Subject: Robotic mower for golf turf

We sell turf equipment to golf clubs and grounds contractors through our dealers. They want a robotic lawn mower for fairways and semi-rough that works without a buried boundary wire. We expect to sell 3,000 a year. It is a premium product: clubs pay for reliability, but a dealer must be able to service it with ordinary tools.

It should cut at least 230 mm wide, at heights from 12 to 45 mm set by the machine itself. It must climb 45% slopes, travel at 0.6 m/s or more and keep 7,000 m² mown in a day, running day and night between charges. We want 2 hours of mowing per charge from a 36 V battery, at a mean draw of 125 W. Wet clippings must not clog the wheels.

It lives outdoors in sun, rain and fertiliser and is hosed down, so we ask for IP45. One person lifts it into a buggy: 21 kg at most, and no more than 870 mm long, 660 mm wide and 350 mm high.

It works among golfers. It must meet IEC 60335-2-107, slow down for obstacles ahead, notice a bump from any side, and stop its blades within 2 s when someone lifts it or presses stop.

Our dock and reference station already exist. The dock supplies 42 V at 7 A through two sprung contact blades. They are 15 mm tall, centred 223 mm above the ground, and close on the sides of the nose at any width from 110 to 140 mm, pressing with up to 10 N. The station sends satellite corrections by radio at 868 MHz.

The designer's answer:

**What the slope and the day ask for**

The 45% slope sizes the drive. I plan for 18.4 kg. On 24° the weight pulls back with 18.4 × 9.81 × 0.41 = 74 N. With wheels 245 mm across that is 4.5 N m at each of two driven wheels. Rolling resistance of a tenth of the load adds 1 N m, so each wheel needs 5.5 N m continuously.

The day sizes the battery. Two hours at 125 W take 250 Wh, and a 36 V, 8 Ah pack holds 288 Wh. Refilling 6.9 Ah at 7 A takes an hour; with the slower end of the charge I allow 75 minutes. That leaves nearly 15 hours of mowing a day.

**Two driven wheels, two casters**

Four driven wheels would halve the torque at each, but two more gearmotors weigh 2 kg. That makes 20.4 kg, against a limit of 21, even if their wheels, shafts and housings weigh no more than the casters they replace, and fixed front wheels scrub the turf in every turn. I drive the rear pair and steer by their speed difference.

Each rear wheel gets a brushless motor with a 60:1 planetary reducer, rated 5.5 N m and 12 N m at peak. At 55 rpm the mower travels 0.7 m/s. The gearmotor does not carry the wheel. A 12 mm stainless shaft runs in two 6001 bearings 18 mm apart. With the whole 180 N on one wheel, the outer bearing sees 180 × 55 / 18 = 550 N, well within its static rating of about 2.4 kN. The shaft is weakest at its 11.5 mm circlip groove, where 180 N × 33 mm gives 40 MPa. Tripled for the notch, that is half of the 240 MPa or so that 303 endures.

A driven nylon brush ahead of each rear wheel reaches 2.7 mm into the tread and sweeps out wet clippings.

**Cutting without a heavy blade**

A rigid steel bar of 260 × 40 × 2 mm stores about 32 J at 2,500 rpm, and all of it can go into whatever it hits. I use five razor blades that pivot on a disc. Each weighs 2.5 g, carries about 1.1 J, and folds back. Centrifugal force holds it out with 19 N. The tips sweep a circle of 260 mm. An 80 W motor drives the disc directly: 0.3 N m at 2,500 rpm is 79 W.

To change the height I could raise the chassis on its wheels, but at the mass limit that means lifting 206 N. Lifting only the cutter head means about 18 N by estimate. The head runs on two 12 mm rods in ball bushings. A screw of 1.25 mm pitch, turned at 200 rpm, moves it about 4 mm/s over cuts from 10 to 50 mm. Its lead angle of about 3° is well below the friction angle of acetal on steel, so it holds without a brake.

The head only rests on its carriage and can rise 15 mm when the free-turning skid plate meets a hump. A spring carries 7 N of its weight. The spring must not carry much more, because the rubber bellows also pulls upward at the lowest cut. I estimate that 8 N keep the head down.

**A shell that feels**

A switch strip round the edge would sense bumps, but not lifting. I hang the whole outer shell on four posts. In each post a coil spring bends when the shell is pushed, and a plunger rises when it is lifted. The four give 6 N/mm, and the collision sensors trip at 4.5 mm, which is 27 N. A radar in the nose lets the mower slow down first. It needs to: at 0.7 m/s the mower carries 4.5 J, and the springs take 0.3 J before the shell meets its stop at 10 mm.

Magnets in the plungers, the shell and the stop button are read by Hall sensors through closed walls, so none of the eight signals needs a hole in the housing.

**Keeping the water out**

Everything electrical except radar, the shell's two lamps, charging strips and brush motors lives in a two-part box. A foam cord is squeezed from 4.4 to 3 mm by fourteen screws. The drive units close its side walls with gaskets squeezed from 2 to 1.6 mm, and a membrane vent lets the box breathe. The cutter motor stands in a cup that passes through the floor inside a bellows. The satellite antenna lies highest, under a plastic cover, on a 124 mm board that serves as its ground plane.

**Materials and tools at 3,000 a year**

A thermoformed shell would save a large mould, but this one needs 38 screw points for covers and bumpers and four post sockets, all of which would have to be glued on. So the shell and nearly all plastic pieces are injection moulded. The shell, its covers and its bumpers are ASA for the sun, the box is PP-GF30, and wheels and casters are PA6-GF30. The cutter cup and the bridge above it are PBT-GF30, because nylon swells in the wet and would shift the rods' 120 mm spacing. Wheel and brush shafts are turned from stainless 303. The skid plate and the height motor's plate, one of each a mower, are laser-cut, which needs no tool. Blades, charging strips and the plates that retain the post sockets, two to five a mower, are stamped.

**Leads, assembly and service**

The lid hangs on two leads with 300 mm loops, so it can be laid aside while connected. Everything in the shell ends in one sealed plug under the nose. The cutter lead has slack for the head's travel.

The lower box is filled from above: rods, height drive, cutter head, bridge, then drive units, brushes and casters from outside, then boards and battery. The lid closes it. Blade guard, disc and skid plate follow from below, then the wheels, and last the shell snaps onto its four ball studs. Its plug goes in after that, from below. A dealer unplugs the shell first and then pulls it off. The skid plate ends inside the circle of the blade screws, so blades are changed without removing it.

**Check against the request**

The model still has the present gearmotors without parking brakes, the present battery, the present rear bumper and a grip that does not signal a lift; the changes to them called for below are not yet in it.

- Size: met, about 780 × 590 × 310 mm against 870 × 660 × 350. Mass: 18.4 kg planned with the present gearmotors, to be weighed with the new ones, which may add 2.6 kg at most.
- Cutting width: met, 260 mm against 230. Heights: met, 10 to 50 mm against 12 to 45. At a 10 mm cut the skid cap is only 3 mm above the ground.
- Speed: met, 0.7 m/s against 0.6; the new gearmotors must keep 55 rpm.
- 45% slope: to be tested. The rated torque just covers the sum above and leaves nothing for turning or brush drag, and grip on wet turf is unknown. There is no mechanical parking brake. Shorted motor windings only slow a creep downhill. Before release both gearmotors must give way to ones with a higher continuous rating, to be set once turning and brush drag are measured, and with a spring-applied brake that holds the mower on this slope without power. Such gearmotors are longer, and with under 7 mm free between each motor and the battery's clamp they need a narrower 8 Ah battery; they will also use some of the 2.6 kg and 38 Wh in hand.
- Two hours: open until the drive brakes are chosen. On paper 38 Wh are over, but these brakes draw current as long as the mower drives. Ageing takes its share too: at seven charges a day, the pack's cycle life must be settled before release. The 125 W mean is to be tested; wheels, brushes and electronics should take about 45 W, which leaves 80 W for the cutter and the drive brakes.
- 7,000 m² a day: to be tested. The gross figure is 0.26 × 0.7 × 3,600 × 14.8 = 9,700 m², so 28% may go to overlap and turning.
- Clogging and IP45: to be tested. The casters have no brush; if they clog, their forks must be widened.
- Fertiliser: to be tested; if it pits the 303 shafts, they must change to 316.
- No boundary wire, and slowing for obstacles: satellite receiver and radar are fitted, to be tested.
- Service with ordinary tools: met for blades, wheels, shell and the battery under the lid, which need no more than screw keys. The casters also need circlip pliers, and a drift for their pressed-in pins.
- Blade stop: estimated at 1.6 s, to be tested. IEC 60335-2-107: to be tested.
- Bump and lift: provided on all sides, to be tested. Across a 45% slope the shell sags 2 to 3 mm of the 4.5 that trip a sensor, so false alarms are possible; if they come, the collision springs must be stiffened. Lifting by the carrying grip moves no post; a tilt sensor, not yet specified, has to notice that. A level lift would escape it, so before release the grip itself must be made to signal a lift and stop the blades.
- Clearance: at full forward sway the rear bumper passes the tread lugs by about 1 mm, which leaves little for warped mouldings, so the bumper's ends must be cut back.
- Dock: met in position. The charging strips' edges are 128 mm apart, within 110 to 140, at 223 mm height. Contact heating at 7 A on these 1.2 mm edges is to be tested. The 868 MHz aerial is fitted; its range is to be tested.
- Price: not costed.

design.py (build123d, millimetres) builds the pieces and their assembly, and ends with product, the parts list, where each made piece names the folder of its shop programs. Its other words: bodies: what moves as one, the first standing still; joins: how the copies of a body hold; joints: a tree, each at 0 in the pose drawn; stops: copies that meet at the end of a range; loops: pins that close a linkage; couples: gears, screws, belts and cables; rolls: how it runs on the floor; springs: their two ends; cables: drawn only; order: each copy with the way it comes from, and how far; show: about six seconds of the product at work; along: threaded on before the wire is fixed; bends: pressed aside as the other moves; yearly: how many are made in a year; spec: the ratings, loads, sizes and flows of such a product; drives: what moves each axis; tools: tool points with their payload. Part 1 of 4:

FILE: design.py
import functools
import math
from bisect import bisect
from itertools import accumulate

from build123d import *

# Robotic lawn mower. The nose points to -y, +x is its left side, the origin lies under the middle of the rear axle.

# ---------------------------------------------------------------- sizes of the skin
WALL = 2.8  # body
BUMPER_WALL = 3.8
COVER = 2.5  # covers and lenses
SEAM = 0.4  # each piece stands back so far from a seam
BOND = 0.15  # adhesive film
BUMPER_Z = 46
REAR_BUMPER_Z = 68
BUMPER_SEAM_Y = -424
PAD_HEIGHT = 2
SMOOTH = 30

# A net is rows of points on the left half of a surface, and how far back each inner row and column is rounded.
# Body columns: middle, crown, valley, arch ridge, arch crease, foot of the flank, shoulder, skirt.
BODY_NET = (
    (((0, -374, 231), (28, -376, 230), (48, -392, 225), (58, -421, 215), (64, -451, 200), (68, -479, 183), (70, -505, 165), (71, -516, 100)),
     ((0, -356, 235), (45, -357, 234), (76, -381, 228), (93, -416, 216), (106, -450, 200), (114, -476, 182), (120, -499, 165), (123, -511, 100)),
     ((0, -335, 238), (55, -336, 238), (102, -366, 230), (132, -400, 218), (155, -432, 202), (173, -457, 183), (187, -478, 166), (191, -486, 100)),
     ((0, -312, 242), (64, -312, 242), (122, -345, 233), (162, -375, 222), (192, -399, 206), (214, -418, 187), (233, -435, 168), (242, -444, 100)),
     ((0, -288, 246), (72, -288, 246), (138, -314, 238), (178, -335, 227), (204, -352, 215), (229, -366, 198), (253, -381, 174), (265, -384, 100)),
     ((0, -262, 250), (78, -262, 250), (147, -278, 243), (180, -292, 235), (204, -305, 227), (219, -312, 209), (258, -320, 181), (271, -320, 100)),
     ((0, -232, 255), (82, -232, 254), (152, -238, 247), (174, -244, 243), (207, -250, 236), (217, -258, 208), (260, -266, 187), (273, -264, 100)),
     ((0, -200, 260), (84, -200, 259), (154, -200, 250), (169, -202, 251), (222, -207, 245), (231, -218, 180), (235, -220, 160), (246, -218, 100)),
     ((0, -165, 264), (85, -165, 263), (153, -165, 254), (173, -165, 263), (238, -165, 255), (253, -165, 190), (256, -165, 160), (264, -165, 100)),
     ((0, -110, 269), (85, -110, 268), (152, -110, 261), (191, -110, 279), (258, -110, 266), (271, -110, 226), (275, -110, 160), (279, -110, 100)),
     ((0, -55, 273), (85, -55, 272), (150, -55, 267), (209, -55, 293), (268, -55, 274), (276, -55, 248), (280, -55, 160), (283, -55, 100)),
     ((0, 10, 276), (85, 10, 275), (153, 5, 273), (216, 0, 297), (271, 0, 277), (278, 0, 250), (282, 0, 160), (285, 0, 100)),
     ((0, 108, 277), (85, 104, 276), (152, 92, 279), (212, 66, 293), (268, 56, 277), (275, 57, 250), (279, 58, 160), (282, 58, 100)),
     ((0, 192, 228), (85, 184, 225), (150, 160, 217), (205, 135, 210), (247, 110, 205), (255, 107, 188), (263, 104, 140), (269, 103, 100)),
     ((0, 212, 165), (85, 206, 165), (150, 190, 165), (203, 168, 165), (238, 146, 160), (247, 140, 148), (255, 134, 125), (263, 129, 100)),
     ((0, 224, 100), (87, 218, 100), (153, 202, 100), (208, 180, 100), (242, 159, 100), (250, 153, 100), (256, 148, 100), (261, 143, 100))),
    (*[SMOOTH] * 11, 14, 25, SMOOTH), (SMOOTH, 12, 13, 9, 12, 7))
# Bumper rows: under the body, shoulder, root and edge of the lip, foot.
BUMPER_NET = (
    (((0, -455, 156), (45, -455, 156), (92, -451, 158), (150, -430, 160), (190, -400, 160), (205, -368, 165), (205, -300, 180), (185, -228, 186), (185, -160, 204), (185, -90, 208)),
     ((0, -490, 149), (50, -490, 149), (103, -484, 152), (176, -459, 155), (224, -420, 151), (240, -375, 155), (240, -300, 169), (225, -226, 171), (235, -160, 186), (235, -90, 190)),
     ((0, -522, 125), (52, -522, 125), (108, -517, 125), (200, -491, 126), (269, -452, 123), (283, -381, 127), (287, -305, 134), (288, -228, 137), (288, -160, 140), (287, -90, 143)),
     ((0, -532, 79), (53, -532, 79), (111, -526, 79), (205, -507, 80), (279, -460, 82), (291, -381, 82), (292, -305, 84), (292, -228, 85), (291, -160, 86), (290, -90, 86)),
     ((0, -546, 71), (54, -546, 71), (113, -539, 71), (207, -512, 67), (281, -461, 68), (293, -381, 68), (294, -305, 68), (294, -228, 68), (293, -160, 68), (292, -90, 68)),
     ((0, -549, 30), (55, -549, 30), (114, -542, 30), (210, -519, 30), (289, -466, 30), (298, -381, 30), (298, -305, 30), (297, -228, 30), (296, -160, 30), (295, -90, 30))),
    (SMOOTH, 7, 7, 7), (*[SMOOTH] * 3, 22, *[SMOOTH] * 4))
REAR_BUMPER_NET = (
    (((0, 150, 178), (75, 144, 178), (130, 130, 178), (175, 108, 178), (215, 82, 178), (245, 58, 178)),
     ((0, 200, 174), (85, 194, 174), (150, 177, 174), (202, 154, 174), (247, 125, 172), (279, 100, 172)),
     ((0, 227, 152), (88, 221, 152), (157, 205, 152), (214, 180, 150), (262, 149, 148), (294, 122, 148)),
     ((0, 233, 50), (89, 227, 50), (159, 211, 50), (217, 186, 50), (266, 154, 50), (298, 127, 50))),
    (SMOOTH, 9), (SMOOTH,) * 4)
# Nose columns: middle, channel, rail, edge and foot of the pod, panel.
NOSE_NET = (
    (((0, -318, 241), (24, -318, 241), (32, -318, 241), (60, -318, 241), (72, -318, 241), (95, -318, 240), (138, -318, 237)),
     ((0, -376, 235), (24, -376, 235), (32, -376, 235), (60, -376, 235), (70, -376, 230), (92, -376, 228), (138, -376, 224)),
     ((0, -435, 231), (24, -435, 231), (31, -435, 232), (53, -435, 230), (62, -435, 210), (90, -435, 209), (138, -435, 204)),
     ((0, -488, 220), (23, -488, 220), (30, -493, 222), (48, -492, 220), (58, -470, 189), (90, -468, 189), (138, -462, 185)),
     ((0, -494, 196), (24, -494, 196), (30, -496, 197), (49, -495, 197), (58, -483, 180), (90, -480, 180), (138, -473, 178)),
     ((0, -499, 189), (24, -499, 189), (31, -498, 187), (50, -497, 187), (59, -490, 175), (90, -487, 175), (138, -480, 173)),
     ((0, -501, 169), (24, -501, 169), (32, -501, 169), (52, -500, 169), (61, -498, 169), (90, -495, 169), (138, -486, 169)),
     ((0, -506, 164), (24, -506, 164), (32, -506, 164), (52, -505, 164), (62, -504, 164), (90, -502, 164), (138, -493, 165)),
     ((0, -513, 120), (24, -513, 120), (32, -513, 120), (52, -513, 120), (62, -512, 120), (90, -510, 120), (138, -502, 120))),
    (16, SMOOTH, 9, 4, 4, 5, 5), (4, 4, 5, 7, SMOOTH))
NOSE_ROOM_NET = (tuple(tuple(NOSE_NET[0][i][k] for k in (0, 3, 4, 5, 6)) for i in (0, 1, 2, 3, 6, 7, 8)), (16, SMOOTH, 11, 5, 6), (6, 7, SMOOTH))
# Top cover columns: middle, rear notch, crease, rim.
TOP_NET = (
    (((0, -196, 255), (35, -196, 255), (44, -196, 255), (88, -195, 254), (122, -194, 248)),
     ((0, -146, 290), (35, -146, 290), (44, -145, 290), (77, -140, 289), (120, -150, 251)),
     ((0, -55, 298), (35, -55, 298), (44, -55, 297), (83, -55, 293), (122, -55, 259)),
     ((0, 35, 300), (35, 35, 300), (44, 35, 300), (82, 35, 296), (122, 35, 262)),
     ((0, 98, 296), (35, 98, 296), (44, 98, 300), (75, 96, 296), (118, 90, 262)),
     ((0, 122, 258), (35, 122, 258), (44, 122, 258), (82, 121, 257), (120, 118, 250))),
    (11, SMOOTH, SMOOTH, 8), (4, 4, 9))

# Seams seen from above, left side: x, y and corner radius.
NOSE_SEAM = ((0, -338, 0), (73, -339, 60), (97, -354, 20), (102, -402, 200), (111, -445, 200), (118, -494, 10), (111, -510, 0))
HATCH_SEAM = ((72, -332, 0), (89, -168, 0))
SHOULDER_SEAM = ((105, -499, 0), (150, -488, 150), (186, -472, 90), (226, -433, 90), (247, -382, 120), (252, -335, 200), (254, -293, 5), (220, -268, 30), (198, -244, 0))
LAMP = ((131, -68, 1), (128, -121, 300), (129, -185, 200), (135, -243, 25), (192, -294, 5), (195, -243, 2), (154, -207, 25), (152, -110, 300), (150, -68, 1))
PAD = ((122, -491, 2), (149, -484, 150), (184, -468, 90), (222, -431, 90), (243, -381, 120), (248, -335, 200), (249, -295, 3), (217, -272, 30), (201, -254, 1), (198, -305, 7),
       (135, -247, 4), (129, -331, 10), (101, -361, 2), (106, -402, 200), (115, -445, 200))
TOP_COVER = ((0, -177, 0), (98, -177, 20), (104, -100, 200), (109, 0, 200), (108, 100, 22), (0, 112, 0))
REAR_PANEL = ((0, 178, 0), (92, 176, 16), (152, 70, 30), (155, -5, 200), (151, -67, 2), (96, -67, 0), (96, 90, 14), (0, 90, 0))
PANEL_TAB, TAB_HEIGHT = ((107, -66, 2), (149.5, -66, 2), (152.5, -12, 3), (110, -12, 2)), 1.5  # the raised land beside the top cover
ARCH = ((-150, 90, 0), (-157, 169, 3), (-104, 229, 90), (-68, 253, 40), (-10, 257, 200), (56, 251, 12), (116, 196, 60), (137, 140, 60), (137, 90, 0))  # y, z
ARCH_X = 216
SIDE_END = ((-159, 200), (-156, 166), (-150, 138), (-108, 36))  # y, z of the side bumper's rear end
REAR_END = ((60, 200), (130, 200), (132, 60), (60, 60))  # y, z of the room for a wheel at the rear bumper's ends
RADAR_COVER = ((0, 82, 0), (101, 82, 16), (108, 124, 30), (114, 150, 0), (0, 150, 0))  # x, z
RADAR_MOUTH, RADAR_FLOOR, RADAR_Z, RADAR_Y = (84, 35), (47, 23), 103, -515
FINGER_SLOT = ((124, 175, 0), (130, 158, 3), (180, 158, 3), (189, 175, 0))  # x, z
PLINTH_AT, PLINTH_TOP, BUMP_SIZE, BUMP_HEIGHTS = (227, -14), 299, (27, 62), (3, 11)
FIN = ((-318, 236, 0), (-298, 276, 12), (-262, 277, 8), (-247, 244, 0))  # y, z
FIN_WIDTH, FIN_BUMP = 36, (31, 2.5)
FIN_FOOT = (56, 76, -284)  # wide, long, y
WING = ((38, -432, 2), (38, -499, 3), (57, -498, 6), (63, -484, 20), (64, -418, 3), (52, -410, 3))
WING_SEAT, WING_SLOPE, WING_THICK = (0, -435, 227), 9.5, 4.5
STRIP = ((40.5, -436, 2), (40.5, -484, 2), (63, -490, 2), (65, -428, 2))
STRIP_THICK = 1.21
WING_PEGS, WING_LEAD = ((46, -446), (44.5, -474)), (45, -460)

# What the skin hides of its own fastening
FRONT_FLANGE = ((0, -490, 0), (122, -484, 6), (138, -452, 8), (175, -446, 30), (213, -405, 20), (216, -235, 20), (196, -200, 10), (196, -164, 8), (232, -150, 0), (232, -80, 0), (0, -80, 0))
REAR_FLANGE = ((0, 172, 0), (100, 172, 20), (150, 158, 20), (178, 124, 8), (215, 124, 0), (215, 40, 0), (0, 40, 0))
NOSE_WINDOW = ((0, -362, 0), (76, -362, 20), (80, -462, 10), (116, -470, 3), (118.4, -494, 10), (107, -530, 0), (0, -530, 0))
LEDGE = ((-30, -540), (310, -540), (310, -241), (198, -239), (158, -203, 20), (156, -110), (159, -5), (156, 72, 30), (94, 180, 16), (-30, 182))
HATCH_WINDOW, ANTENNA_WINDOW, CONSOLE_WINDOW = (96, 125, -255), (79.3, -20), (156, 54, 128)
LAMP_BOX = ((132, -70, 5), (129.5, -121, 200), (130.5, -185, 200), (136, -242, 22), (190.5, -290, 5), (193.5, -244, 5), (152.5, -208, 25), (150.5, -110, 200), (149, -70, 5))  # under the whole lens
COVER_BOSSES = ((140, -425), (215, -345), (114, -205), (116, -100))
COVER_LAND_Z = 164.2  # the front edge of a side cover ends underneath in a flat land
HATCH_BOSSES = ((60, -322), (72, -196))
NOSE_BOSSES = ((89, -380), (94, -440))
TOP_BOSSES = ((66, -112), (66, 68))
PANEL_BOSSES = ((128, -30), (102, 108))
FRONT_BUMPER_BOSSES = ((150, -462), (205, -433))
SIDE_BUMPER_BOSSES = ((229, -385), (231, -312), (208, -178))
REAR_BUMPER_BOSSES = ((42, 183), (188, 137))
RADAR_COVER_BOSS, RADAR_TAB_Z = (72, -487), 141
RADAR_BOSS_X, RADAR_FACE_Y, RADAR_COVER_END = 56, -506, -496
PAD_PEGS = ((128, -462), (228, -375), (150, -300))
LAMP_BOARD_Z, LAMP_WALL, LAMP_HOLES = 222, 2.2, ((164, -275.5), (124, -140))
BUMP_MAGNETS, BUMP_MAGNET_Z = ((0, -215), (70, 88)), 237.3  # they hang over the collision sensors
SPRUE_AT, SPRUE_HOLE = (0, -145), 10  # the sprue is drilled out under the top cover
POSTS = ((112, -296), (128, 60))
SOCKET_D, SOCKET_Z, SOCKET_LENGTH = 20, 220, 11
RETAINER, RETAINER_HOLES, RETAINER_THICK, RETAINER_Z = ((0, 29, 4), (18.5, 0, 16)), 40, 1.9, SOCKET_Z - 1.7  # it squeezes the socket's flange from 2

# One screwed joint serves all mouldings: a boss with a pilot hole stands on the floor of a cup.
SCREW_D, SCREW_LENGTH, PILOT, CLEAR, PILOT_DEPTH = 3.9, 13, 3.1, 4.5, 11.5
SMALL_D, SMALL_LENGTH, SMALL_PILOT, SMALL_CLEAR, SMALL_DEPTH = 2.9, 9.5, 2.3, 3.4, 9
BOSS_D, SMALL_BOSS_D, CUP_D, CUP_BORE, FLOOR = 8.2, 6.2, 14, 9.4, 2.5
BOARD = 1.6
CORNER, HULL_CORNER, ROOT = 1.2, 2, 0.8  # inside radii of mouldings: between walls, between the chassis' walls, and at the roots of ribs and bosses
SHUT_OFF = 3  # degrees of lean where an opening is formed by steel that shuts on steel
PRESS, CRUSH = 0.08, 0.2  # a plain seat, and the crush ribs of a moulded one, are so much under what they grip
WHEEL_BEARING, BRUSH_BEARING, CASTER_BEARING, THRUST_BEARING = 28, 26, 22, 19  # 6001, 6000, 608 and 626
LARGE_SEAT = (WHEEL_BEARING - PRESS) / 2

# ---------------------------------------------------------------- sizes of the drive wheels, z along the axle
WHEEL_R, WHEEL_X = 122.5, 226
AXLE_Z = WHEEL_R
TREAD_Z, TREAD_R, RIM_R, LUGS, LUG = (19, 49), 119.5, 115, 14, (13, 5)
RIB_RING_R, WHEEL_RIBS, SPOKES = 104, 48, 12
WHEEL_WEB_Z, WHEEL_HUB_Z, WHEEL_HUB_D = (15, 19), (12, 38), 27.5
WHEEL_INSERT = 19  # across its flats
SNAP_R, SNAP_Z, SNAP_BEAD, SNAP_ARC = 38, 36, 0.5, 18
TRIM_R, NOTCH_R, TRIM_WIDTH, COVER_Z, SLOT_R = 113, 92, 7.5, 49, 69
FACET, FACET_Z = ((42, 0, 4), (82, -24, 4), (82, 24, 4)), COVER_Z - 3  # a sunk field between each two slots
COVER_TURNS, REFLECTOR_TURNS = (65, 165), (5, 165)

# ---------------------------------------------------------------- sizes of the chassis
SEAL_Z, FLOOR_Z, TUB_Z, DECK_Z, ROOF_Z, TURRET_Z, HULL, LID = 165, 116, 84, 174, 234, 274, 4, 4
CHASSIS = ((0, 146, 0), (118, 146, 25), (168, 96, 25), (168, -188, 25), (140, -222, 25), (140, -322, 25), (188, -348, 20), (188, -412, 22), (122, -418, 25), (86, -446, 25), (0, -446, 0))
STEP = ((0, -138, 0), (21, -138, 12), (24, -100, 10), (200, -100, 0), (200, -480, 0), (0, -480, 0))
HOUSE = ((0, 142, 0), (90, 142, 18), (90, -258, 30), (56, -280, 25), (0, -280, 0))
TURRET_D = 142
CHASSIS_SCREWS = ((55, 156), (166, 112), (178, -62), (178, -170), (150, -280), (198, -378), (68, -456))
LID_PIN_AT, LID_PIN = (178, -116), (5, 6)  # they locate the upper chassis
FLANGE, GROOVE, SEAL_SECTION = 6.5, (0, 4, 3), (3, 4.4)
HALL_HOLES, HALL_SIZE = 40, (48, 16)
HOME_AT, ROOF_BOARD_Z = (0, -146, 128), ROOF_Z - 3
FRONT_BOARD_AT, FRONT_BOARD, FRONT_HOLES = (0, -378, 129), (120, 50), (110, 40)
MAIN_BOARD_AT, MAIN_BOARD, MAIN_HOLES = (0, 128, 129), (196, 76), ((-93, -33), (-93, 33), (-31, -33), (-44, 33), (31, -33), (44, 33), (93, -33), (93, 33))
HOLDER_FEET, LOW_BOSS_Z = (107, 118), 100
NAV_BOARD_Z, NAV_BOARD_D, NAV_HOLE_R, ANTENNA = 246, 124, 55, (60, 12)
LAMP_BOARD = ((131, -69, 2), (129, -131, 2), (119.5, -134, 2), (119.5, -146, 2), (129, -149, 2), (130, -190, 20), (135, -243, 20), (157.5, -263, 2), (157, -279, 3), (166, -282.5, 3), (178, -281, 2), (191.5, -292.5, 2), (194.5, -243, 2), (153.5, -207, 20), (150, -69, 2))
# where the plugs stand on each board
MAIN_PLUGS = {"right wheel": (-60.5, 27.5), "cutter": (2.5, 27.5), "left wheel": (79.5, 27.5), "battery": (-87, -17), "switch": (-56, -17), "charge": (-82, -31), "lid": (27, 32), "front": (43, 24), "home": (27, 24),
              "height": (44, -31.5), "right brush": (63, -31.5), "left brush": (80, -31.5)}
FRONT_PLUGS = {"main": (0, 18), "body": (22, -18), "strips": (-16, -17), "charge": (-40, 16)}
NAV_PLUGS = {"main": (0, -50), "panel": (-23, -45), "left stop": (12, -32), "right stop": (-12, -32), "rear collision": (23, -45), "front collision": (24, 40), "left rear lift": (44, -25), "right rear lift": (-44, -25),
             "left front lift": (44, 24), "right front lift": (-44, 24), "antenna": (14, 0), "radio": (-48, 8)}
HALL_PLUG, LAMP_WIRES, COAX_HOLE = (10, -3.6), (183, -266), 4
BATTERY, BATTERY_Y, CLAMP_FEET, BATTERY_PAD = (120, 165, 72), 2, ((71, -48), (71, 52)), (100, 110, 3)
GROMMET_HOLE, SENSOR_LEAD = 12, 3.5
HARNESS_AT, HARNESS_THREAD, HARNESS_OUTLET = (0, -422), 20, (-450, 91)  # the body's leads end in one plug under the nose; y and z of its outlet
VENT_AT, BRUSH_LEAD_AT = (-125, -60), (100, -151)
AERIAL_AT, AERIAL, AERIAL_HOLES = (-55, -112), (18, 70), ((0, 30), (0, -30))
FORK_X, FORKS_Y, FORK_SLOT_Z = 88, (-180, -260), (148, 158)  # they keep the leads off the carriage
LID_FORK_X, LID_FORKS_Y, LID_FORK_Z = 106, (-140, -240), 164
START_AT, START_HOLE, MAIN_SWITCH_AT, STATUS_AT, STATUS_HOLE = (-53, 122), 14, (58, 122), ((-68, 116), (-68, 128)), 8
GRIP = ((0, 182, 0), (92, 182, 24), (116, 140, 24), (116, 42, 10), (140, 42, 10), (140, 150, 40), (108, 206, 40), (0, 206, 0))
GRIP_DEPTH, GRIP_SCREWS = 20, ((128, 54), (128, 108))

# ---------------------------------------------------------------- sizes of the drive units, z along the axle from the middle
PAD_X, GASKET = 178, (56.5, 64, 2)
DRIVE_HOLE, DRIVE_SCREWS = 56, ((36, 20), (36, -20), (-36, 20), (-36, -20))
DRIVE_FACE_X, DRIVE_FLANGE = 179.6, (88, 68, 3.5)
GEAR_D, GEAR_LENGTH, MOTOR_LENGTH, GEAR_PCD, GEAR_PILOT, GEAR_SHAFT, WHEEL_RATIO = 52, 50, 46, 44, 29, (12, 18), 60
GEAR_KEY, KEYWAY = (4, 7.5, 5, 17), (4.05, 12.4)  # DIN 6885 B 4 x 4 x 12: wide, reach, from, to; its slot: wide, long
DRIVE_BEARINGS_X, NOSE_X, LIP_SEAL = (201, 219), 236, (12, 30, 5)
SHAFT_D, SHAFT_FLATS, SHAFT_HEAD, SHAFT_SHOULDER, SHAFT_SOCKET, WHEEL_TAP = 12, 10, (21, 184.5), (17, 200), (12.07, 14), 16
BONDED_SEAL = (4.1, 7, 1)
WHEEL_CLIP = (11.5, 16, 1)  # DIN 471

# ---------------------------------------------------------------- sizes of the brushes, z along the axis from the middle
BRUSH_Y, BRUSH_Z = -151, 96
BRUSH_HUB, SHIELD = (32, 222, 277), (76, 2.5)
TUFT_ROWS, TUFTS, TUFT_PITCH, TUFT_TWIST, TUFT_HOLE, TUFT_TIP = 4, 5, 8.5, 13, (4, 8), 6
TREAD_REACH, RIB_REACH = 36.5, 42  # the tufts press 2.7 into the tread, and the innermost 1.5 into the ribbed ring
SHIELD_SEAT, BRUSH_HUB_SET_X = 20, 265
BRUSH_MOTOR, BRUSH_MOTOR_SHAFT, SMALL_MOTOR_PCD = (25, 52), (4, 15, 1.5), 17
BRUSH_HOUSING_X, BRUSH_WALL_X, BRUSH_SCREWS = (122, 219), 190, ((132, 24), (132, -24), (154, 24), (154, -24))
BRUSH_SHAFT, BRUSH_COLLAR = (10, 193, 272, 4), (12, 2.5)  # across, from, to, flat
BRUSH_SOCKET, BRUSH_SET_X, BRUSH_FLAT, END_TAP, ACCESS_HOLE = 10.5, 198, 13, 8, 5

# ---------------------------------------------------------------- sizes of the cutter, drawn at a cut of 30 mm
CUTTER_Y, CUT_Z, CUT_RANGE, FLOAT = -205, 30, (10, 50), 15
BLADES, BLADE, BLADE_EYE, BLADE_PIVOT_R = 5, (35, 18, 0.61), (7.5, 5.8), 102.3
DISC_R, DISC_Z, DRIVE_PIN_R = 112, 41, 14
SKID_R, SKID_Z, SKID_THICK, SKID_SCREW_R, SKID_BEARING_Z = 96, 25.5, 1.9, 20.5, 30.5  # the plate ends inside the circle of the blade screws
CUP_R, CUP_Z, CUP_WALL = 38, (56, 178), 2.8
CUTTER_MOTOR, CUTTER_PCD, CUTTER_SHAFT, SHAFT_TAP, MOTOR_PIN = (63, 62), 50, (10, 45, 4.5), 12, (17, 3, 3)  # pins: radius, across, high
MOTOR_RING, MOTOR_GROOVE, CUFF, TIE = (58, 1.5), (57.8, 62, 1.15), (CUP_R - 0.2, 3), (3.6, 1.2)
CUTTER_FOLDS, FOLD_R = (41, 55, 4, 1), 0.5  # of the bellows: inner and outer radius, count, wall; the radius inside a fold
GUARD_R, GUARD_Z, GUARD_SKIRT, OPENING_R = 137, 41, (28, 200), 47  # the skirt's edge and arc: it leaves the front open for the grass
ROD_AT, ROD_D, ROD_Z, ROD_FREE = (60, -165), 12, (91, 226), (106, 220)
BUSHING, BUSHING_FLANGE, BUSHING_HOLES, BUSHING_GRIP = (21, 57), (27, 42, 6), 32, 1.6  # linear ball bushing LMH12LUU
EAR_Z, EYE_Z, RIB_Z = 142, 156, 152  # lower edges on the cup: ears, the eye round the nut, ribs
CARRIAGE_Z, CARRIAGE_D, NUT_Z, FLOAT_CLIP = (153, EYE_Z), 16, (174, 186), (15.2, 21, 1)  # DIN 471
LEAD_Y, LEAD_PITCH, HEIGHT_MOTOR_Z, HEIGHT_MOTOR_LENGTH, MOTOR_PLATE = -116, 1.25, 128, 38, (74, 20, 1.9)
MOTOR_PLATE_SCREWS = 31
LEAD_END, LEAD_CLIP, COUPLING = (6, 2.5), (5.7, 8.6, 0.7), (10, 132, 148.5)  # both ends across, the flat of the lower; DIN 471; across, from, to
BRIDGE_Z, BRIDGE_WALL, BRIDGE_FEET, THRUST_Z, THRUST_SCREW_X = (131, 225), 3, ((34, -101), (34, -141.5)), 219, 12.6
THRUST_HOLE = 13  # under the bearing: its rim stops the carriage 1 above the highest cut
COLUMN, RAIL = (24.3, -152, -91), (17.5, 3.2)  # inside the bridge's column: half its width, front, back; the rail's distance from the screw, and its root
MAGNET, STAKE = (6, 3), (5, 0.6)  # the lip that is melted over the home magnet: bore, thickness

# ---------------------------------------------------------------- sizes of the casters
CASTER_AT, CASTER_R, CASTER_WIDTH, TRAIL = (158, -382), 45, 32, 28
CASTER_BEARINGS_Z, CROWN_Z, FORK_WIDTH, CASTER_PIN = (106, 135), 96, 46, (8, 49, 13, 2)
FORK_LEG, SHIM, BEARING_SPACER = 3.3, 1.6, (8.2, 11, 22)
CASTER_CLIP = (7.6, 11, 0.8)  # DIN 471
END_COVER, TOWER_Z = (24, 7), 153  # a sealing cover shuts each swivel's bore above its stem

# ---------------------------------------------------------------- sizes of the body posts and the stop button, z from the deck
WELL_D, WELL_DEPTH, WELL_BOARD_Z, LIFT = 25, 24, -29, 10
PLUNGER_D, PLUNGER_TOP, STALK, BALL_Z = 14, 18, (10.1, 9, 38), 49
BALL_D, STUD_SHANK, STUD_RELIEF = 10, 8, (6, 2.5)
STALK_WIRE, STALK_PITCH = 2, 2.5  # the collision spring has one pitch from end to end, so that its coils serve as a thread
STALK_R, STALK_START, STALK_TURNS = (STALK[0] - STALK_WIRE) / 2, STALK[1] + STALK_WIRE / 2, (STALK[2] - STALK[1] - STALK_WIRE) / STALK_PITCH  # of the wire's centre line
COIL_GROOVE = (1.2, 60, 0.7)  # the thread that the coils lie in: width of its root, angle, depth
PLUNGER_ROOT, STUD_ROOT = STALK[0] + 0.06, STALK[0] - 2 * STALK_WIRE + PRESS  # the coils run free in the plunger's thread, and tight on the stud's
POST_FOLDS, POST_LIP = (8, 14.5, 4, 0.9), (3.6, 1.5)  # of the bellows: inner and outer radius, count, wall; its lip's inner radius and height
BEND_Z, SWAY = 24, 10  # where a post bends, and how far the body gives until it meets the turret
# The stop button is a rocker; z from the ground. Its tail holds two magnets on the roof, and lifts them off their sensors when it is pressed.
STOP_HINGE, STOP_SWING, STOP_Z = (96, 248), 12, (244, 253, 264)  # y and z; degrees; lower edge, tail, top
STOP_BUTTON, STOP_TAIL, STOP_MAGNET_AT, STOP_PEG, STOP_PIN = (80, 28, 126), (68, 54), (25, 64), (20, 130, 4.4), (4, 12)
STOP_MAGNET_Z = ROOF_Z + 2


# ---------------------------------------------------------------- helpers
SECTIONS = 60
LOW = (Align.CENTER, Align.CENTER, Align.MIN)


def eased(points, backs):
    """The poles of a chain of points, with each corner cut back; a crease keeps a pole at its corner."""
    poles = [points[0]]
    for a, b, c, back in zip(points, points[1:], points[2:], backs):
        before, after = (b + (end - b) * min(back / (end - b).length, 0.25 if back == SMOOTH else 0.36) for end in (a, c))
        poles += [before, after] if back == SMOOTH else [before, b, after]
    return poles + [points[-1]]


def fair(poles):
    """The smooth curve that follows these poles, its parameter counting the spans."""
    spans = len(poles) - 3
    return Edge.make_bspline(poles, [0] * 3 + list(range(spans + 1)) + [spans] * 3, 3)


@functools.cache
def surface(net, depth):
    """The symmetric surface of a net, set in by depth."""
    rows, row_backs, backs = net
    across = [eased([Vector(-x, y, z) for x, y, z in row[:0:-1]] + [Vector(p) for p in row], (*backs[::-1], SMOOTH, *backs)) for row in rows]
    grid = [eased(column, row_backs) for column in zip(*across)]
    columns = []
    for i, column in enumerate(grid):
        poles = []
        for k, pole in enumerate(column):
            normal = (column[min(k + 1, len(column) - 1)] - column[max(k - 1, 0)]).cross(grid[min(i + 1, len(grid) - 1)][k] - grid[max(i - 1, 0)][k]).normalized()
            poles.append(pole - normal * math.copysign(1, normal.Z) * depth)
        curve = fair(poles).geom_adaptor()
        columns.append([Vector(curve.Value(k / 40)) for k in range(40 * (len(poles) - 3) + 1)])
    fine = list(zip(*columns))
    run = [0, *accumulate(sum((q - p).length for p, q in zip(a, b)) for a, b in zip(fine, fine[1:]))]
    sections = [fine[0], fine[-1]]
    for k in range(1, SECTIONS):  # at even steps: a loft through uneven sections bulges
        i = bisect(run, along := run[-1] * k / SECTIONS) - 1
        sections.insert(k, [p + (q - p) * ((along - run[i]) / (run[i + 1] - run[i])) for p, q in zip(fine[i], fine[i + 1])])
    return Shell.make_loft([Wire([fair(section)]) for section in sections]).face()


@functools.cache
def under(net, depth):
    """All that lies below a net's surface."""
    return Solid.extrude(surface(net, depth), (0, 0, -320))


def outline(points):
    """A face in the XY plane from corners (x, y, radius)."""
    corners, edges, ends = [Vector(p[0], p[1]) for p in points], [], []
    for i, corner in enumerate(corners):
        before, after = corners[i - 1] - corner, corners[(i + 1) % len(corners)] - corner
        half = math.radians(before.get_angle(after)) / 2
        back = min((points[i][2] if len(points[i]) > 2 else 0) / math.tan(half), 0.47 * before.length, 0.47 * after.length)
        ends.append((corner + before.normalized() * back, corner + after.normalized() * back))
        if back > 1e-3:
            edges.append(Edge.make_tangent_arc(ends[-1][0], -before, ends[-1][1]))
    edges += [Edge.make_line(a[1], b[0]) for a, b in zip(ends, ends[1:] + ends[:1])]
    return Face(Wire(edges))


def both(half):
    """The corners of a symmetric outline from those of its left half."""
    return [p for p in half if p[0]] + [(-p[0], *p[1:]) for p in half[::-1] if p[0]]


def flipped(points):
    return [(-p[0], *p[1:]) for p in points]


def grown(face, by):
    return Face(face.outer_wire().offset_2d(by, kind=Kind.INTERSECTION)) if by else face


def prism(points, z0=0, z1=330, grow=0, plane=Plane.XY):
    """An outline, grown by so much, from z0 to z1 along a plane's normal."""
    return Solid.extrude(plane.offset(z0) * grown(outline(points), grow), plane.z_dir * (z1 - z0))


def lofted(*levels, plane=Plane.XY):
    """A solid with straight flanks through levels (z, corners)."""
    return Solid.make_loft([plane.offset(z) * outline(points).outer_wire() for z, points in levels], ruled=True)


def tapered(points, z0, z1, grow=0, draft=1.5):
    """An outline at z0 that narrows toward z1 by its draft."""
    solid = Solid.extrude_taper(grown(outline(points), grow), (0, 0, abs(z1 - z0)), draft)
    return Pos(0, 0, z0) * (solid if solid.center().Z * (z1 - z0) > 0 else solid.mirror(Plane.XY))


def oblong(w, h, r, x=0, y=0):
    return [(x + a * w / 2, y + b * h / 2, r) for a, b in ((1, 1), (-1, 1), (-1, -1), (1, -1))]


def cone(x, y, z0, z1, d, draft=1.0):
    """A round feature that is d across at z0 and widens toward z1 by its draft."""
    far = d / 2 + abs(z1 - z0) * math.tan(math.radians(draft))
    place = Plane((x, y, z0), z_dir=(0, 0, 1 if z1 > z0 else -1))
    return Solid.make_cone(d / 2, far, abs(z1 - z0), place) if draft else Solid.make_cylinder(d / 2, abs(z1 - z0), place)


def block(x0, x1, y0, y1, z0, z1):
    return Solid.make_box(x1 - x0, y1 - y0, z1 - z0, Plane((x0, y0, z0)))


def revolved(points, angle=360):
    """A round solid about z from corners (r, z, radius)."""
    return Solid.revolve(Plane.XZ * outline(points), angle, Axis.Z)


def flared(x, y, z, floor, d, draft=1.0, r=ROOT):
    """A boss that is d across at z, and meets a flat floor with a radius."""
    root, sunk = d / 2 + abs(floor - z) * math.tan(math.radians(draft)), math.copysign(0.5, floor - z)
    return Pos(x, y) * revolved(((0, z), (d / 2, z), (root, floor + sunk / 25, r), (root + 2.2 * r, floor + sunk / 25), (root + 2.2 * r, floor + sunk), (0, floor + sunk)))


def rod(start, way, long, d):
    return Solid.make_cylinder(d / 2, long, Plane(start, z_dir=way))


def ring(bore, outside, z0, z1):
    return revolved(((bore / 2, z0), (outside / 2, z0), (outside / 2, z1), (bore / 2, z1)))


def crush_seat(d, floor, mouth, ribs=12):
    """The room for a part that is pressed in: a drafted bore, with crush ribs that have a lead-in."""
    r, lead = (d - CRUSH) / 2, mouth + math.copysign(0.8, floor - mouth)
    between = revolved(((r - 1, floor), (r + 0.25, floor), (r + 0.4, mouth), (r - 1, mouth)), 360 / ribs - math.degrees(2.2 / r))
    return revolved(((0, floor), (r, floor), (r, lead), (r + 0.25, mouth), (0, mouth))).fuse(*[Rot(0, 0, 360 / ribs * k) * between for k in range(ribs)])


def rib(a, b, z0, z1, root=2.2):
    """A drafted rib from a to b, with its root at z0."""
    tip = max(root - 2 * abs(z1 - z0) * math.tan(math.radians(0.6)), 0.9)
    along = Vector(*b) - Vector(*a)
    place = Plane((*a, 0), x_dir=Vector(0, 0, 1).cross(along), z_dir=along)
    return prism(((-root / 2, z0), (root / 2, z0), (tip / 2, z1), (-tip / 2, z1)), 0, along.length, plane=place)


def floor_rib(a, b, floor, tip, root=2.2):
    """A drafted rib from a to b that meets a flat floor with a radius on each side."""
    sunk, along = math.copysign(0.5, floor - tip), Vector(*b) - Vector(*a)
    half = ((root / 2 + 2.2 * ROOT, floor + sunk), (root / 2 + 2.2 * ROOT, floor + sunk / 25), (root / 2, floor + sunk / 25, ROOT), (root / 2 - abs(tip - floor) * math.tan(math.radians(0.6)), tip))
    return prism(both(half), 0, along.length, plane=Plane((*a, 0), x_dir=Vector(0, 0, 1).cross(along), z_dir=along))


def sharp_edges(solid, inside=True):
    """The edges at which two faces meet in an inside corner of more than 40 degrees, or in an outside one."""
    sides = {}
    for face in solid.faces():
        for edge in face.edges():
            sides.setdefault(edge, []).append((face, edge))
    found = ShapeList()
    for (face, edge), (other, _) in (pair for pair in sides.values() if len(pair) == 2):
        a, b = face.normal_at(edge @ 0.5), other.normal_at(edge @ 0.5)
        if a.get_angle(b) > 40 and (a.cross(b).dot(edge % 0.5) < 0) == inside:
            found.append(edge)
    return found


def level_with(edges, *heights):
    """Those edges that lie flat at one of these heights."""
    return ShapeList(edge for edge in edges if any(all(abs((edge @ k).Z - z) < 0.01 for k in (0, 0.5, 1)) for z in heights))


def pairs(points):
    return [*points, *flipped(points)]


def polar(r, angle):
    return r * math.cos(math.radians(angle)), r * math.sin(math.radians(angle))


@functools.cache
def height(net, x, y):
    return round(surface(net, 0).find_intersection_points(Axis((abs(x), y, 0), (0, 0, 1)))[0][0].Z)


def seat(x, y, drop=17):
    """The height at which a boss under the body's surface ends."""
    return height(BODY_NET, x, y) - drop


def bosses(seats):
    return [cone(x, y, z, z + 60, BOSS_D) for x, y, z in seats]


def pilots(seats, depth=PILOT_DEPTH, d=PILOT):
    """Blind holes from each seat, upward or with a negative depth downward."""
    return [cone(x, y, z, z + depth, d, -0.5) for x, y, z in seats]


def pedestals(seats):
    return [cone(x, y, z, z - 80, CUP_D) for x, y, z in seats]


def cup_bore(deep, bevelled=False):
    """The room in a cup above its floor at z = 0, and the screw's hole through that floor."""
    corner = ((CUP_BORE / 2 - 0.5, 0), (CUP_BORE / 2, 0.5)) if bevelled else ((CUP_BORE / 2, 0, 0.5),)
    return revolved(((0, -FLOOR - 1), (CLEAR / 2, -FLOOR - 1), (CLEAR / 2, 0), *corner, (CUP_BORE / 2 + deep * math.tan(math.radians(1)), deep), (0, deep)))


def pedestal_bores(seats):
    return [Pos(x, y, z - FLOOR) * Rot(180, 0, 0) * cup_bore(88) for x, y, z in seats]


# ---------------------------------------------------------------- body, bumpers and covers
ALONG_X, ALONG_Y = Plane.YZ, Plane.XZ  # outlines in y, z and in x, z; the second runs toward the nose
COVER_OUTLINE = (*NOSE_SEAM[2:5], (118, -495.5, 1), *SHOULDER_SEAM[1:], (195, -243, 0), *LAMP[4::-1], (96, -68, 1), (96, -168, 0), HATCH_SEAM[1], (73, -339, 1))
HATCH_OUTLINE = both(((73, -339, 1), HATCH_SEAM[1]))
NOSE_OUTLINE = both((*NOSE_SEAM[:-1], (107, -530, 0)))
RECESS = both((*SHOULDER_SEAM[:-1], (197, -243, 0), *LAMP[6:8], *REAR_PANEL[3::-1]))


def seats(points, drop=17):
    return [(x, y, seat(x, y, drop)) for x, y in points]


def top_seats():
    return seats(TOP_BOSSES, 9)


def cover_seats():
    return seats(COVER_BOSSES + HATCH_BOSSES + NOSE_BOSSES + PANEL_BOSSES) + top_seats()


def bumper_seats(points):
    return seats(points, 22)


def lamp_seats():
    return [(x, y, LAMP_BOARD_Z) for x, y in LAMP_HOLES]


def lamp_box(wall=0.0):
    """The box under the left lens, which the lamp board shuts from below; with a wall, the room in it."""
    return tapered(LAMP_BOX, 275, LAMP_BOARD_Z - bool(wall), -wall, 0.6)


def magnet_post(x, y):
    return cone(x, y, BUMP_MAGNET_Z, 290, MAGNET[0] + 3.4, 0.6)


def magnet_pocket(z, top):
    """A magnet's seat that opens downward, and the coring above it."""
    r, floor = MAGNET[0] / 2 + 0.06, z + MAGNET[1]
    return revolved(((0, z - 3), (r + 0.07, z - 3), (r, floor), (r - 0.5, floor), (r - 0.5 - (top - floor) * math.tan(math.radians(0.6)), top), (0, top)))


def retainer_seats(posts=POSTS):
    return [(x, y + end * RETAINER_HOLES / 2, RETAINER_Z) for x, y in posts for end in (1, -1)]


def arch():
    return prism(ARCH, ARCH_X, 320, plane=ALONG_X)

def plinth(wall=0.0):
    (x, y), (w, long) = PLINTH_AT, BUMP_SIZE
    return tapered(oblong(w + 28, long + 28, 17, x, y), 270, PLINTH_TOP - wall, -wall, 24)


BUMP_PEGS = [(PLINTH_AT[0], PLINTH_AT[1] + end * 18) for end in (1, -1)]


def finger_slot(grow=0.0):
    return prism(FINGER_SLOT, 455, 520, grow, ALONG_Y) - tapered(((110, -488), (150, -478), (200, -458), (200, -440), (110, -440)), 150, 180, -grow, SHUT_OFF)


def hangers():
    return bumper_seats(FRONT_BUMPER_BOSSES + SIDE_BUMPER_BOSSES + REAR_BUMPER_BOSSES)


def ledge(grow=0.0):
    """Where the body's wall steps down under the covers, on the left."""
    return prism(LEDGE, grow=grow) & prism(((-550, 153), (-240, 178), (250, 178), (250, 330), (-550, 330)), -40, 320, grow, ALONG_X)


def left_of_body():
    short, tall = lamp_seats()[:1] + retainer_seats(POSTS[:1]), lamp_seats()[1:] + retainer_seats(POSTS[1:])
    inside = [cone(x, y, z - FLOOR, z + 40, CUP_D) for x, y, z in cover_seats()] + bosses(hangers() + tall) + [lamp_box(), magnet_post(*BUMP_MAGNETS[1])]
    inside += [cone(x, y, SOCKET_Z, 300, SOCKET_D + 4.4) - cone(x, y, SOCKET_Z, 300, SOCKET_D, -0.5) for x, y in POSTS] + [cone(x, y, z, z + 70, SMALL_BOSS_D) for x, y, z in short]
    left = block(-5, 305, -545, 245, 100, 325)
    with BuildPart() as half:
        add(under(BODY_NET, 0) & block(0, 300, -540, 240, 108, 320), clean=False)
        add([prism(both(NOSE_WINDOW)), arch(), under(BUMPER_NET, -SEAM), under(REAR_BUMPER_NET, -SEAM)], clean=False, mode=Mode.SUBTRACT)
        add(plinth(), clean=False)
        # one wall, which steps down to a ledge under the covers
        add((under(BODY_NET, 2 * WALL) & left).cut(*inside), clean=False, mode=Mode.SUBTRACT)
        add((under(BODY_NET, WALL) & left).cut(ledge(), *bosses(hangers())), clean=False, mode=Mode.SUBTRACT)
        add(plinth(WALL), clean=False, mode=Mode.SUBTRACT)
        add((prism(RECESS, 150, grow=SEAM) & left) - under(BODY_NET, WALL), clean=False, mode=Mode.SUBTRACT)
        add((prism(NOSE_OUTLINE, 150, grow=1.5 * SEAM) & left) - under(BODY_NET, WALL + 1), clean=False, mode=Mode.SUBTRACT)
        holes = [prism(oblong(*HATCH_WINDOW[:2], 14, 0, HATCH_WINDOW[2])), prism(oblong(*CONSOLE_WINDOW[:2], 10, 0, CONSOLE_WINDOW[2])), lamp_box(LAMP_WALL), finger_slot()]
        holes += [Pos(BUMP_MAGNETS[1]) * magnet_pocket(BUMP_MAGNET_Z, seat(*BUMP_MAGNETS[1], 2 * WALL))]
        holes += [Rot(0, 0, 180) * cone(0, -ANTENNA_WINDOW[1], 200, 300, 2 * ANTENNA_WINDOW[0], 0), *[Pos(at) * cup_bore(24, bevelled=True) for at in cover_seats()]]
        holes += pilots(hangers()[:4], 14) + pilots(hangers()[4:], 18) + [cone(x, y, z, max(seat(x, y, 7), z + SMALL_DEPTH), SMALL_PILOT, -0.5) for x, y, z in short]
        holes += pilots(tall, SMALL_DEPTH, SMALL_PILOT) + [cone(x, y, z + SMALL_DEPTH + 2, 300, CLEAR) for x, y, z in tall]  # tall bosses are cored from under the covers
        holes += [cone(x, y, PLINTH_TOP - 5, PLINTH_TOP + 1, 5, 0) for x, y in BUMP_PEGS] + [cone(x, y, 150, 260, 8, 0) for x, y in PAD_PEGS]
        add(holes, clean=False, mode=Mode.SUBTRACT)
    # the ledge, the lamp box and the plinth meet the wall in a bevel, and so do the cups, sockets and bosses, but for the one against the lamp box
    corners, step, boxes = sharp_edges(half.part), ledge().shell(), [box.shell() for box in (lamp_box(), plinth(), plinth(WALL))]
    runs = [edge for edge in corners if step.distance_to(edge @ 0.5) < 0.01 and edge.length > 10 and -245 < (edge @ 0.5).Y < 179]
    runs += [edge for edge in corners if any(box.distance_to(edge @ 0.5) < 0.01 for box in boxes)]
    part = half.part.solid().chamfer(ROOT, None, runs)
    return part.chamfer(ROOT, None, [edge for edge in sharp_edges(part).filter_by(GeomType.BSPLINE) if edge.is_closed and math.dist(tuple(edge @ 0.5)[:2], LAMP_HOLES[1]) > CUP_D / 2])


def body_blank():
    half = left_of_body()
    with BuildPart() as body:
        add([half, half.mirror(Plane.YZ)], clean=False)
    return body.part


def make_body():
    with BuildPart() as body:
        add(body_blank(), clean=False)
        add(cone(*SPRUE_AT, 240, 280, SPRUE_HOLE, 0), clean=False, mode=Mode.SUBTRACT)
    return body.part


def seam_cut(way):
    """All that lies beyond the seam between the front and the side bumpers, which opens upward by its draft."""
    y = BUMPER_SEAM_Y - way * SEAM / 2
    return prism(((y, BUMPER_Z - 6), (y - way * 1.4, 200), (y + way * 500, 200), (y + way * 500, BUMPER_Z - 6)), -320, 320, plane=ALONG_X)


def bumper(net, within, cuts, points):
    with BuildPart() as part:
        add(under(net, 0) & within)
        add(pedestals(bumper_seats(points)))
        add(cuts, mode=Mode.SUBTRACT)
        add(under(net, BUMPER_WALL), mode=Mode.SUBTRACT)
        add(pedestal_bores(bumper_seats(points)), mode=Mode.SUBTRACT)
    return part.part


def make_front_bumper():
    notch = prism(both(RADAR_COVER), 440, 560, SEAM, ALONG_Y)
    return bumper(BUMPER_NET, block(-310, 310, -560, -410, BUMPER_Z, 220), [seam_cut(1), notch, prism(both(FRONT_FLANGE))], pairs(FRONT_BUMPER_BOSSES))


def make_left_bumper():
    end = prism((*SIDE_END, (-60, 36), (-60, 200)), 150, 320, plane=ALONG_X)
    return bumper(BUMPER_NET, block(190, 310, -430, -100, BUMPER_Z, 199), [seam_cut(-1), end, prism(both(FRONT_FLANGE))], SIDE_BUMPER_BOSSES)


def make_right_bumper():
    return mirror(make_left_bumper(), Plane.YZ)


def make_rear_bumper():
    within = prism(((-270, REAR_BUMPER_Z), (270, REAR_BUMPER_Z), (266, 215), (-266, 215)), -240, -110, plane=ALONG_Y)
    ends = [prism(REAR_END, side * ARCH_X, side * 320, plane=ALONG_X) for side in (1, -1)]
    return bumper(REAR_BUMPER_NET, within, [prism(both(REAR_FLANGE)), *ends], pairs(REAR_BUMPER_BOSSES))


def radar_recess(wall=0.0):
    """The funnel that the radar looks through."""
    return lofted((-RADAR_Y - wall, oblong(RADAR_FLOOR[0] + wall, RADAR_FLOOR[1] + wall, 2 + wall, 0, RADAR_Z)), (531, oblong(RADAR_MOUTH[0] + 3 * wall, RADAR_MOUTH[1] + 2 * wall, 5 + wall, 0, RADAR_Z)), plane=ALONG_Y)


def make_radar_cover():
    (x, y), middle = RADAR_COVER_BOSS, RADAR_TAB_Z - FLOOR / 2
    posts = [Rot(90) * cone(side * RADAR_BOSS_X, RADAR_Z, -RADAR_FACE_Y, 540, SMALL_BOSS_D) for side in (1, -1)]
    tabs = [lofted((-y - 6, oblong(18, FLOOR - 0.12, 0, side * x, middle)), (30 - y, oblong(19, FLOOR + 0.6, 0, side * x, middle)), plane=ALONG_Y) for side in (1, -1)]
    with BuildPart() as cover:
        add(under(BUMPER_NET, 0) & prism(both(RADAR_COVER), -RADAR_COVER_END, 545, -SEAM, ALONG_Y).fuse(*tabs))
        add(under(BUMPER_NET, COVER).cut(radar_recess(COVER), *posts, *tabs), mode=Mode.SUBTRACT)
        add(radar_recess(), mode=Mode.SUBTRACT)
        fillet(sharp_edges(cover.part).filter_by(lambda edge: (edge @ 0.5).Z < RADAR_TAB_Z - 10), CORNER)
        add([prism([(side * x + u, y + v, r) for u, v, r in ((-2.2, -2.5, 2), (2.2, -2.5, 2), (2.5, 10, 0), (-2.5, 10, 0))]) for side in (1, -1)], mode=Mode.SUBTRACT)
        add([Rot(90) * hole for hole in pilots(pairs([(RADAR_BOSS_X, RADAR_Z, -RADAR_FACE_Y)]), 14, SMALL_PILOT)], mode=Mode.SUBTRACT)
    return cover.part


def panel(points, bossed, net=BODY_NET):
    """A cover that lies flush in the body, with its screw bosses."""
    with BuildPart() as cover:
        add(prism(points, 140, grow=-SEAM) & under(net, 0))
        add(under(net, COVER).cut(*bosses(seats(bossed))), mode=Mode.SUBTRACT)
        add(pilots(seats(bossed)), mode=Mode.SUBTRACT)
    return cover.part


def make_left_cover():
    with BuildPart() as cover:
        add(panel(COVER_OUTLINE, COVER_BOSSES))
        add([block(0, 300, -540, -400, 140, COVER_LAND_Z), *[cone(x, y, 150, 260, 5, 0) for x, y in PAD_PEGS]], mode=Mode.SUBTRACT)
    return cover.part


def make_right_cover():
    return mirror(make_left_cover(), Plane.YZ)


def make_left_pad():
    with BuildPart() as pad:
        add(prism(PAD, 140) & under(BODY_NET, -PAD_HEIGHT))
        add(under(BODY_NET, -BOND).cut(*[cone(x, y, seat(x, y, 7), 260, 4.8, 0) for x, y in PAD_PEGS]), mode=Mode.SUBTRACT)
    return pad.part


def make_right_pad():
    return mirror(make_left_pad(), Plane.YZ)


def make_left_lens():
    """Its underside is frosted, so that it glows evenly over the row of LEDs."""
    with BuildPart() as lens:
        add(prism(LAMP, 200, grow=-SEAM) & under(BODY_NET, 0))
        add(under(BODY_NET, WALL - BOND), mode=Mode.SUBTRACT)
    return lens.part


def make_right_lens():
    return mirror(make_left_lens(), Plane.YZ)


def fin(wall=0.0):
    """The fin on the hatch with its foot, solid."""
    w, long, y = FIN_FOOT
    taper = lofted((225, oblong(FIN_WIDTH + 8 - 2 * wall, 140, 0, 0, y)), (285, oblong(FIN_WIDTH - 1 - 2 * wall, 140, 0, 0, y)))
    foot = Pos(0, y, 247) * Rot(9) * lofted((-12, oblong(w + 20 - 2 * wall, long + 14 - 2 * wall, 12 - wall)), (5 - wall, oblong(w - wall, long - wall - 6, 7 - wall)))
    return (prism(FIN, -30, 30, -wall, ALONG_X) & taper) + foot


def make_hatch():
    with BuildPart() as hatch:
        add(prism(HATCH_OUTLINE, 200, grow=-SEAM / 2) & under(BODY_NET, 0))
        add(fin())
        add(under(BODY_NET, COVER).cut(*bosses(seats(pairs(HATCH_BOSSES))), magnet_post(*BUMP_MAGNETS[0])), mode=Mode.SUBTRACT)
        add(fin(COVER), mode=Mode.SUBTRACT)
        fillet(sharp_edges(hatch.part), CORNER)
        add([Pos(BUMP_MAGNETS[0]) * magnet_pocket(BUMP_MAGNET_Z, seat(*BUMP_MAGNETS[0], COVER + 0.5)), *pilots(seats(pairs(HATCH_BOSSES)))], mode=Mode.SUBTRACT)
    return hatch.part


def make_fin_bump():
    w, thick = FIN_BUMP
    with BuildPart() as bump:
        add(prism(FIN, -w / 2, w / 2, thick, ALONG_X) & block(-w, w, -330, -264, 251, 290))
        add(prism(FIN, -w, w, BOND / 3, ALONG_X), mode=Mode.SUBTRACT)
    return bump.part


def make_arch_bump():
    (w, long), (front, rear) = BUMP_SIZE, BUMP_HEIGHTS
    with BuildPart() as bump:
        add(lofted((0, oblong(w, long, 4)), (rear + 1, oblong(w - 4, long - 4, 3))))
        add(prism(((-long / 2 - 1, front), (long / 2 + 1, rear), (long / 2 + 1, 20), (-long / 2 - 1, 20)), -w, w, plane=ALONG_X), mode=Mode.SUBTRACT)
        fillet(bump.faces().sort_by(Axis.Z)[-1].edges(), 1.5)
        add([cone(0, y - PLINTH_AT[1], 0, -5, 5, 0) for _, y in BUMP_PEGS])
    return bump.part


def make_rear_panel():
    with BuildPart() as cover:
        add(panel(both(REAR_PANEL), pairs(PANEL_BOSSES)))
        add([(prism(tab, 250) & under(BODY_NET, -TAB_HEIGHT)) - under(BODY_NET, COVER / 2) for tab in (PANEL_TAB, flipped(PANEL_TAB))])
        add([prism(oblong(*CONSOLE_WINDOW[:2], 10, 0, CONSOLE_WINDOW[2])), *pilots(seats(pairs(PANEL_BOSSES[:1])), PILOT_DEPTH + 2 * TAB_HEIGHT)], mode=Mode.SUBTRACT)
    return cover.part


def make_top_cover():
    stands = pairs(top_seats())
    with BuildPart() as cover:
        add(prism(both(TOP_COVER), 240) & under(TOP_NET, 0))
        add(under(TOP_NET, COVER).cut(*bosses(stands)), mode=Mode.SUBTRACT)
        add(under(BODY_NET, -1.5) - prism(both(TOP_COVER), grow=-19), mode=Mode.SUBTRACT)
        add([cone(x, y, z, height(TOP_NET, x, y) - 4, PILOT, -0.5) for x, y, z in stands], mode=Mode.SUBTRACT)
    return cover.part


WING_PLACE = Location(WING_SEAT, (WING_SLOPE, 0, 0)) * Pos(0, -WING_SEAT[1])


def wing_holes():
    return [WING_PLACE * cone(x, y, -8, 1, SMALL_CLEAR + 0.4, 0) for x, y in pairs((*WING_PEGS, WING_LEAD))]


def make_nose_panel():
    tabs = pairs([(*RADAR_COVER_BOSS, RADAR_TAB_Z)])
    shelves = [WING_PLACE * prism(points, -COVER, 20, COVER) for points in (WING, flipped(WING))]
    with BuildPart() as nose:
        add(prism(NOSE_OUTLINE, 125, grow=-SEAM) & under(NOSE_NET, 0))
        add(under(BUMPER_NET, -SEAM).cut(*bosses(tabs)), mode=Mode.SUBTRACT)
        add(under(NOSE_ROOM_NET, COVER).cut(*bosses(seats(pairs(NOSE_BOSSES)) + tabs), *shelves), mode=Mode.SUBTRACT)
        add([Solid.extrude(WING_PLACE * grown(outline(points), 0.3), (0, 0.5, 20)) for points in (WING, flipped(WING))] + wing_holes(), mode=Mode.SUBTRACT)
        add(pilots(seats(pairs(NOSE_BOSSES))) + pilots(tabs, 32), mode=Mode.SUBTRACT)
    return nose.part


def make_left_wing():
    """It lies on the charging strip, and its pegs are welded into the pod."""
    with BuildPart() as wing:
        add(tapered(WING, STRIP_THICK, WING_THICK, draft=3))
        fillet(wing.faces().sort_by(Axis.Z)[-1].edges(), 1.5)
        add(prism(WING, 0, STRIP_THICK))
        add(prism(STRIP, 0, STRIP_THICK + 0.05, 0.15), mode=Mode.SUBTRACT)
        add([cone(x, y, -COVER, 2, SMALL_CLEAR - 0.2, 0) for x, y in WING_PEGS])
    return wing.part


def make_right_wing():
    return mirror(make_left_wing(), Plane.YZ)


# ---------------------------------------------------------------- drive wheels
def trim_outline(inset=0.0, pads=False):
    """The edge of the wheel cover: three lobes with a notch between them."""
    lobe = [(NOTCH_R, 9, 3), (TRIM_R, 18, 5), (TRIM_R + 1, 39, 90)]
    lobe += [(TRIM_R - 9, 44, 2), (TRIM_R - 7, 60, 90), (TRIM_R - 9, 76, 2)] if pads else [(TRIM_R + 1, 60, 90)]
    lobe += [(r, 120 - angle, round_) for r, angle, round_ in lobe[2::-1]]
    return [(*polar(r - inset, angle + turn + 30), round_) for turn in (0, 120, 240) for r, angle, round_ in lobe]


SNAP_TURNS = [Rot(0, 0, 60 * k + 15 - SNAP_ARC / 2) for k in range(6)]


def snap_windows():
    """A window in the web under each catch for the wheel cover."""
    r, z, top = SNAP_R, WHEEL_WEB_Z[0] - 1, SNAP_Z + 0.6
    side = lambda at: ((r + 1) * math.sin(math.radians(SNAP_ARC / 2)) + (top - at) * math.tan(math.radians(SHUT_OFF)), at)
    sector = Rot(0, 0, -SNAP_ARC) * revolved(((r - 0.25, z), (r + 3.5, z), (r + 1.8, top), (r + SNAP_BEAD, top), (r, SNAP_Z)), 2 * SNAP_ARC)
    window = sector & prism(both((side(z - 1), side(top + 1))), 0, r + 5, plane=ALONG_X)
    return [turn * Rot(0, 0, SNAP_ARC / 2) * window for turn in SNAP_TURNS]


def make_drive_wheel():
    (w0, w1), (h0, h1), top = WHEEL_WEB_Z, WHEEL_HUB_Z, TREAD_Z[1] - 2
    hub, snap = WHEEL_HUB_D / 2, SNAP_R
    with BuildPart() as wheel:
        add(revolved(((0, h0), (hub, h0), (hub + 0.2, w0), (RIB_RING_R - 3.5, w0), (RIB_RING_R - 3.1, 0), (RIB_RING_R - 0.4, 0), (RIB_RING_R, w0), (RIM_R, w0), (RIM_R, w1), (RIM_R - 0.4, top),
                      (RIM_R - 3.1, top), (RIM_R - 3.7, w1), (snap + 0.2, w1), (snap, SNAP_Z), (snap - 0.5, SNAP_Z + 4), (snap - 2.2, SNAP_Z + 4), (snap - 2.6, w1), (hub + 0.2, w1), (hub - 0.2, h1, 1.5), (0, h1))))
        with PolarLocations(0, WHEEL_RIBS):
            add(rib((RIB_RING_R - 1, 0), (RIM_R - 1, 0), w0 + 1, 0, 2.4) & cone(0, 0, 0, 20, 2 * RIM_R - 5, 2))
        with PolarLocations(0, SPOKES):
            add(rib((snap - 1, 0), (RIM_R - 2, 0), w1 - 1, SNAP_Z - 6, 2.4))
        with PolarLocations(0, SPOKES // 2):
            add(rib((hub - 1, 0), (snap - 1, 0), w1 - 1, SNAP_Z, 2.4))
        fillet(sharp_edges(wheel.part).filter_by(lambda edge: abs((edge % 0.5).Z) > 0.9), 1.5)
        fillet(level_with(sharp_edges(wheel.part), w0, w1), CORNER)
        add([turn * revolved(((snap - 1, SNAP_Z), (snap, SNAP_Z), (snap + SNAP_BEAD, SNAP_Z + 0.6), (snap + SNAP_BEAD, SNAP_Z + 1.4), (snap - 0.5, SNAP_Z + 4), (snap - 1, SNAP_Z + 4)), SNAP_ARC) for turn in SNAP_TURNS])
        add(snap_windows(), mode=Mode.SUBTRACT)
        add([key_socket(WHEEL_INSERT, h0, h1 - FLOOR), cone(0, 0, h0, h1, SHAFT_D + 0.4, 0)], mode=Mode.SUBTRACT)
    return wheel.part


def make_wheel_insert():
    """It takes the torque from the shaft's two flats, and spreads it over a hexagon in the wheel."""
    z0, z1 = WHEEL_HUB_Z[0], WHEEL_HUB_Z[1] - FLOOR
    with BuildPart() as insert:
        with BuildSketch(Plane.XY.offset(z0)):
            RegularPolygon(WHEEL_INSERT / 2, 6, major_radius=False)
            add(Circle((SHAFT_D + 0.06) / 2, mode=Mode.PRIVATE) & Rectangle(WHEEL_INSERT, SHAFT_FLATS + 0.06, mode=Mode.PRIVATE), mode=Mode.SUBTRACT)
        extrude(amount=z1 - z0)
    return insert.part
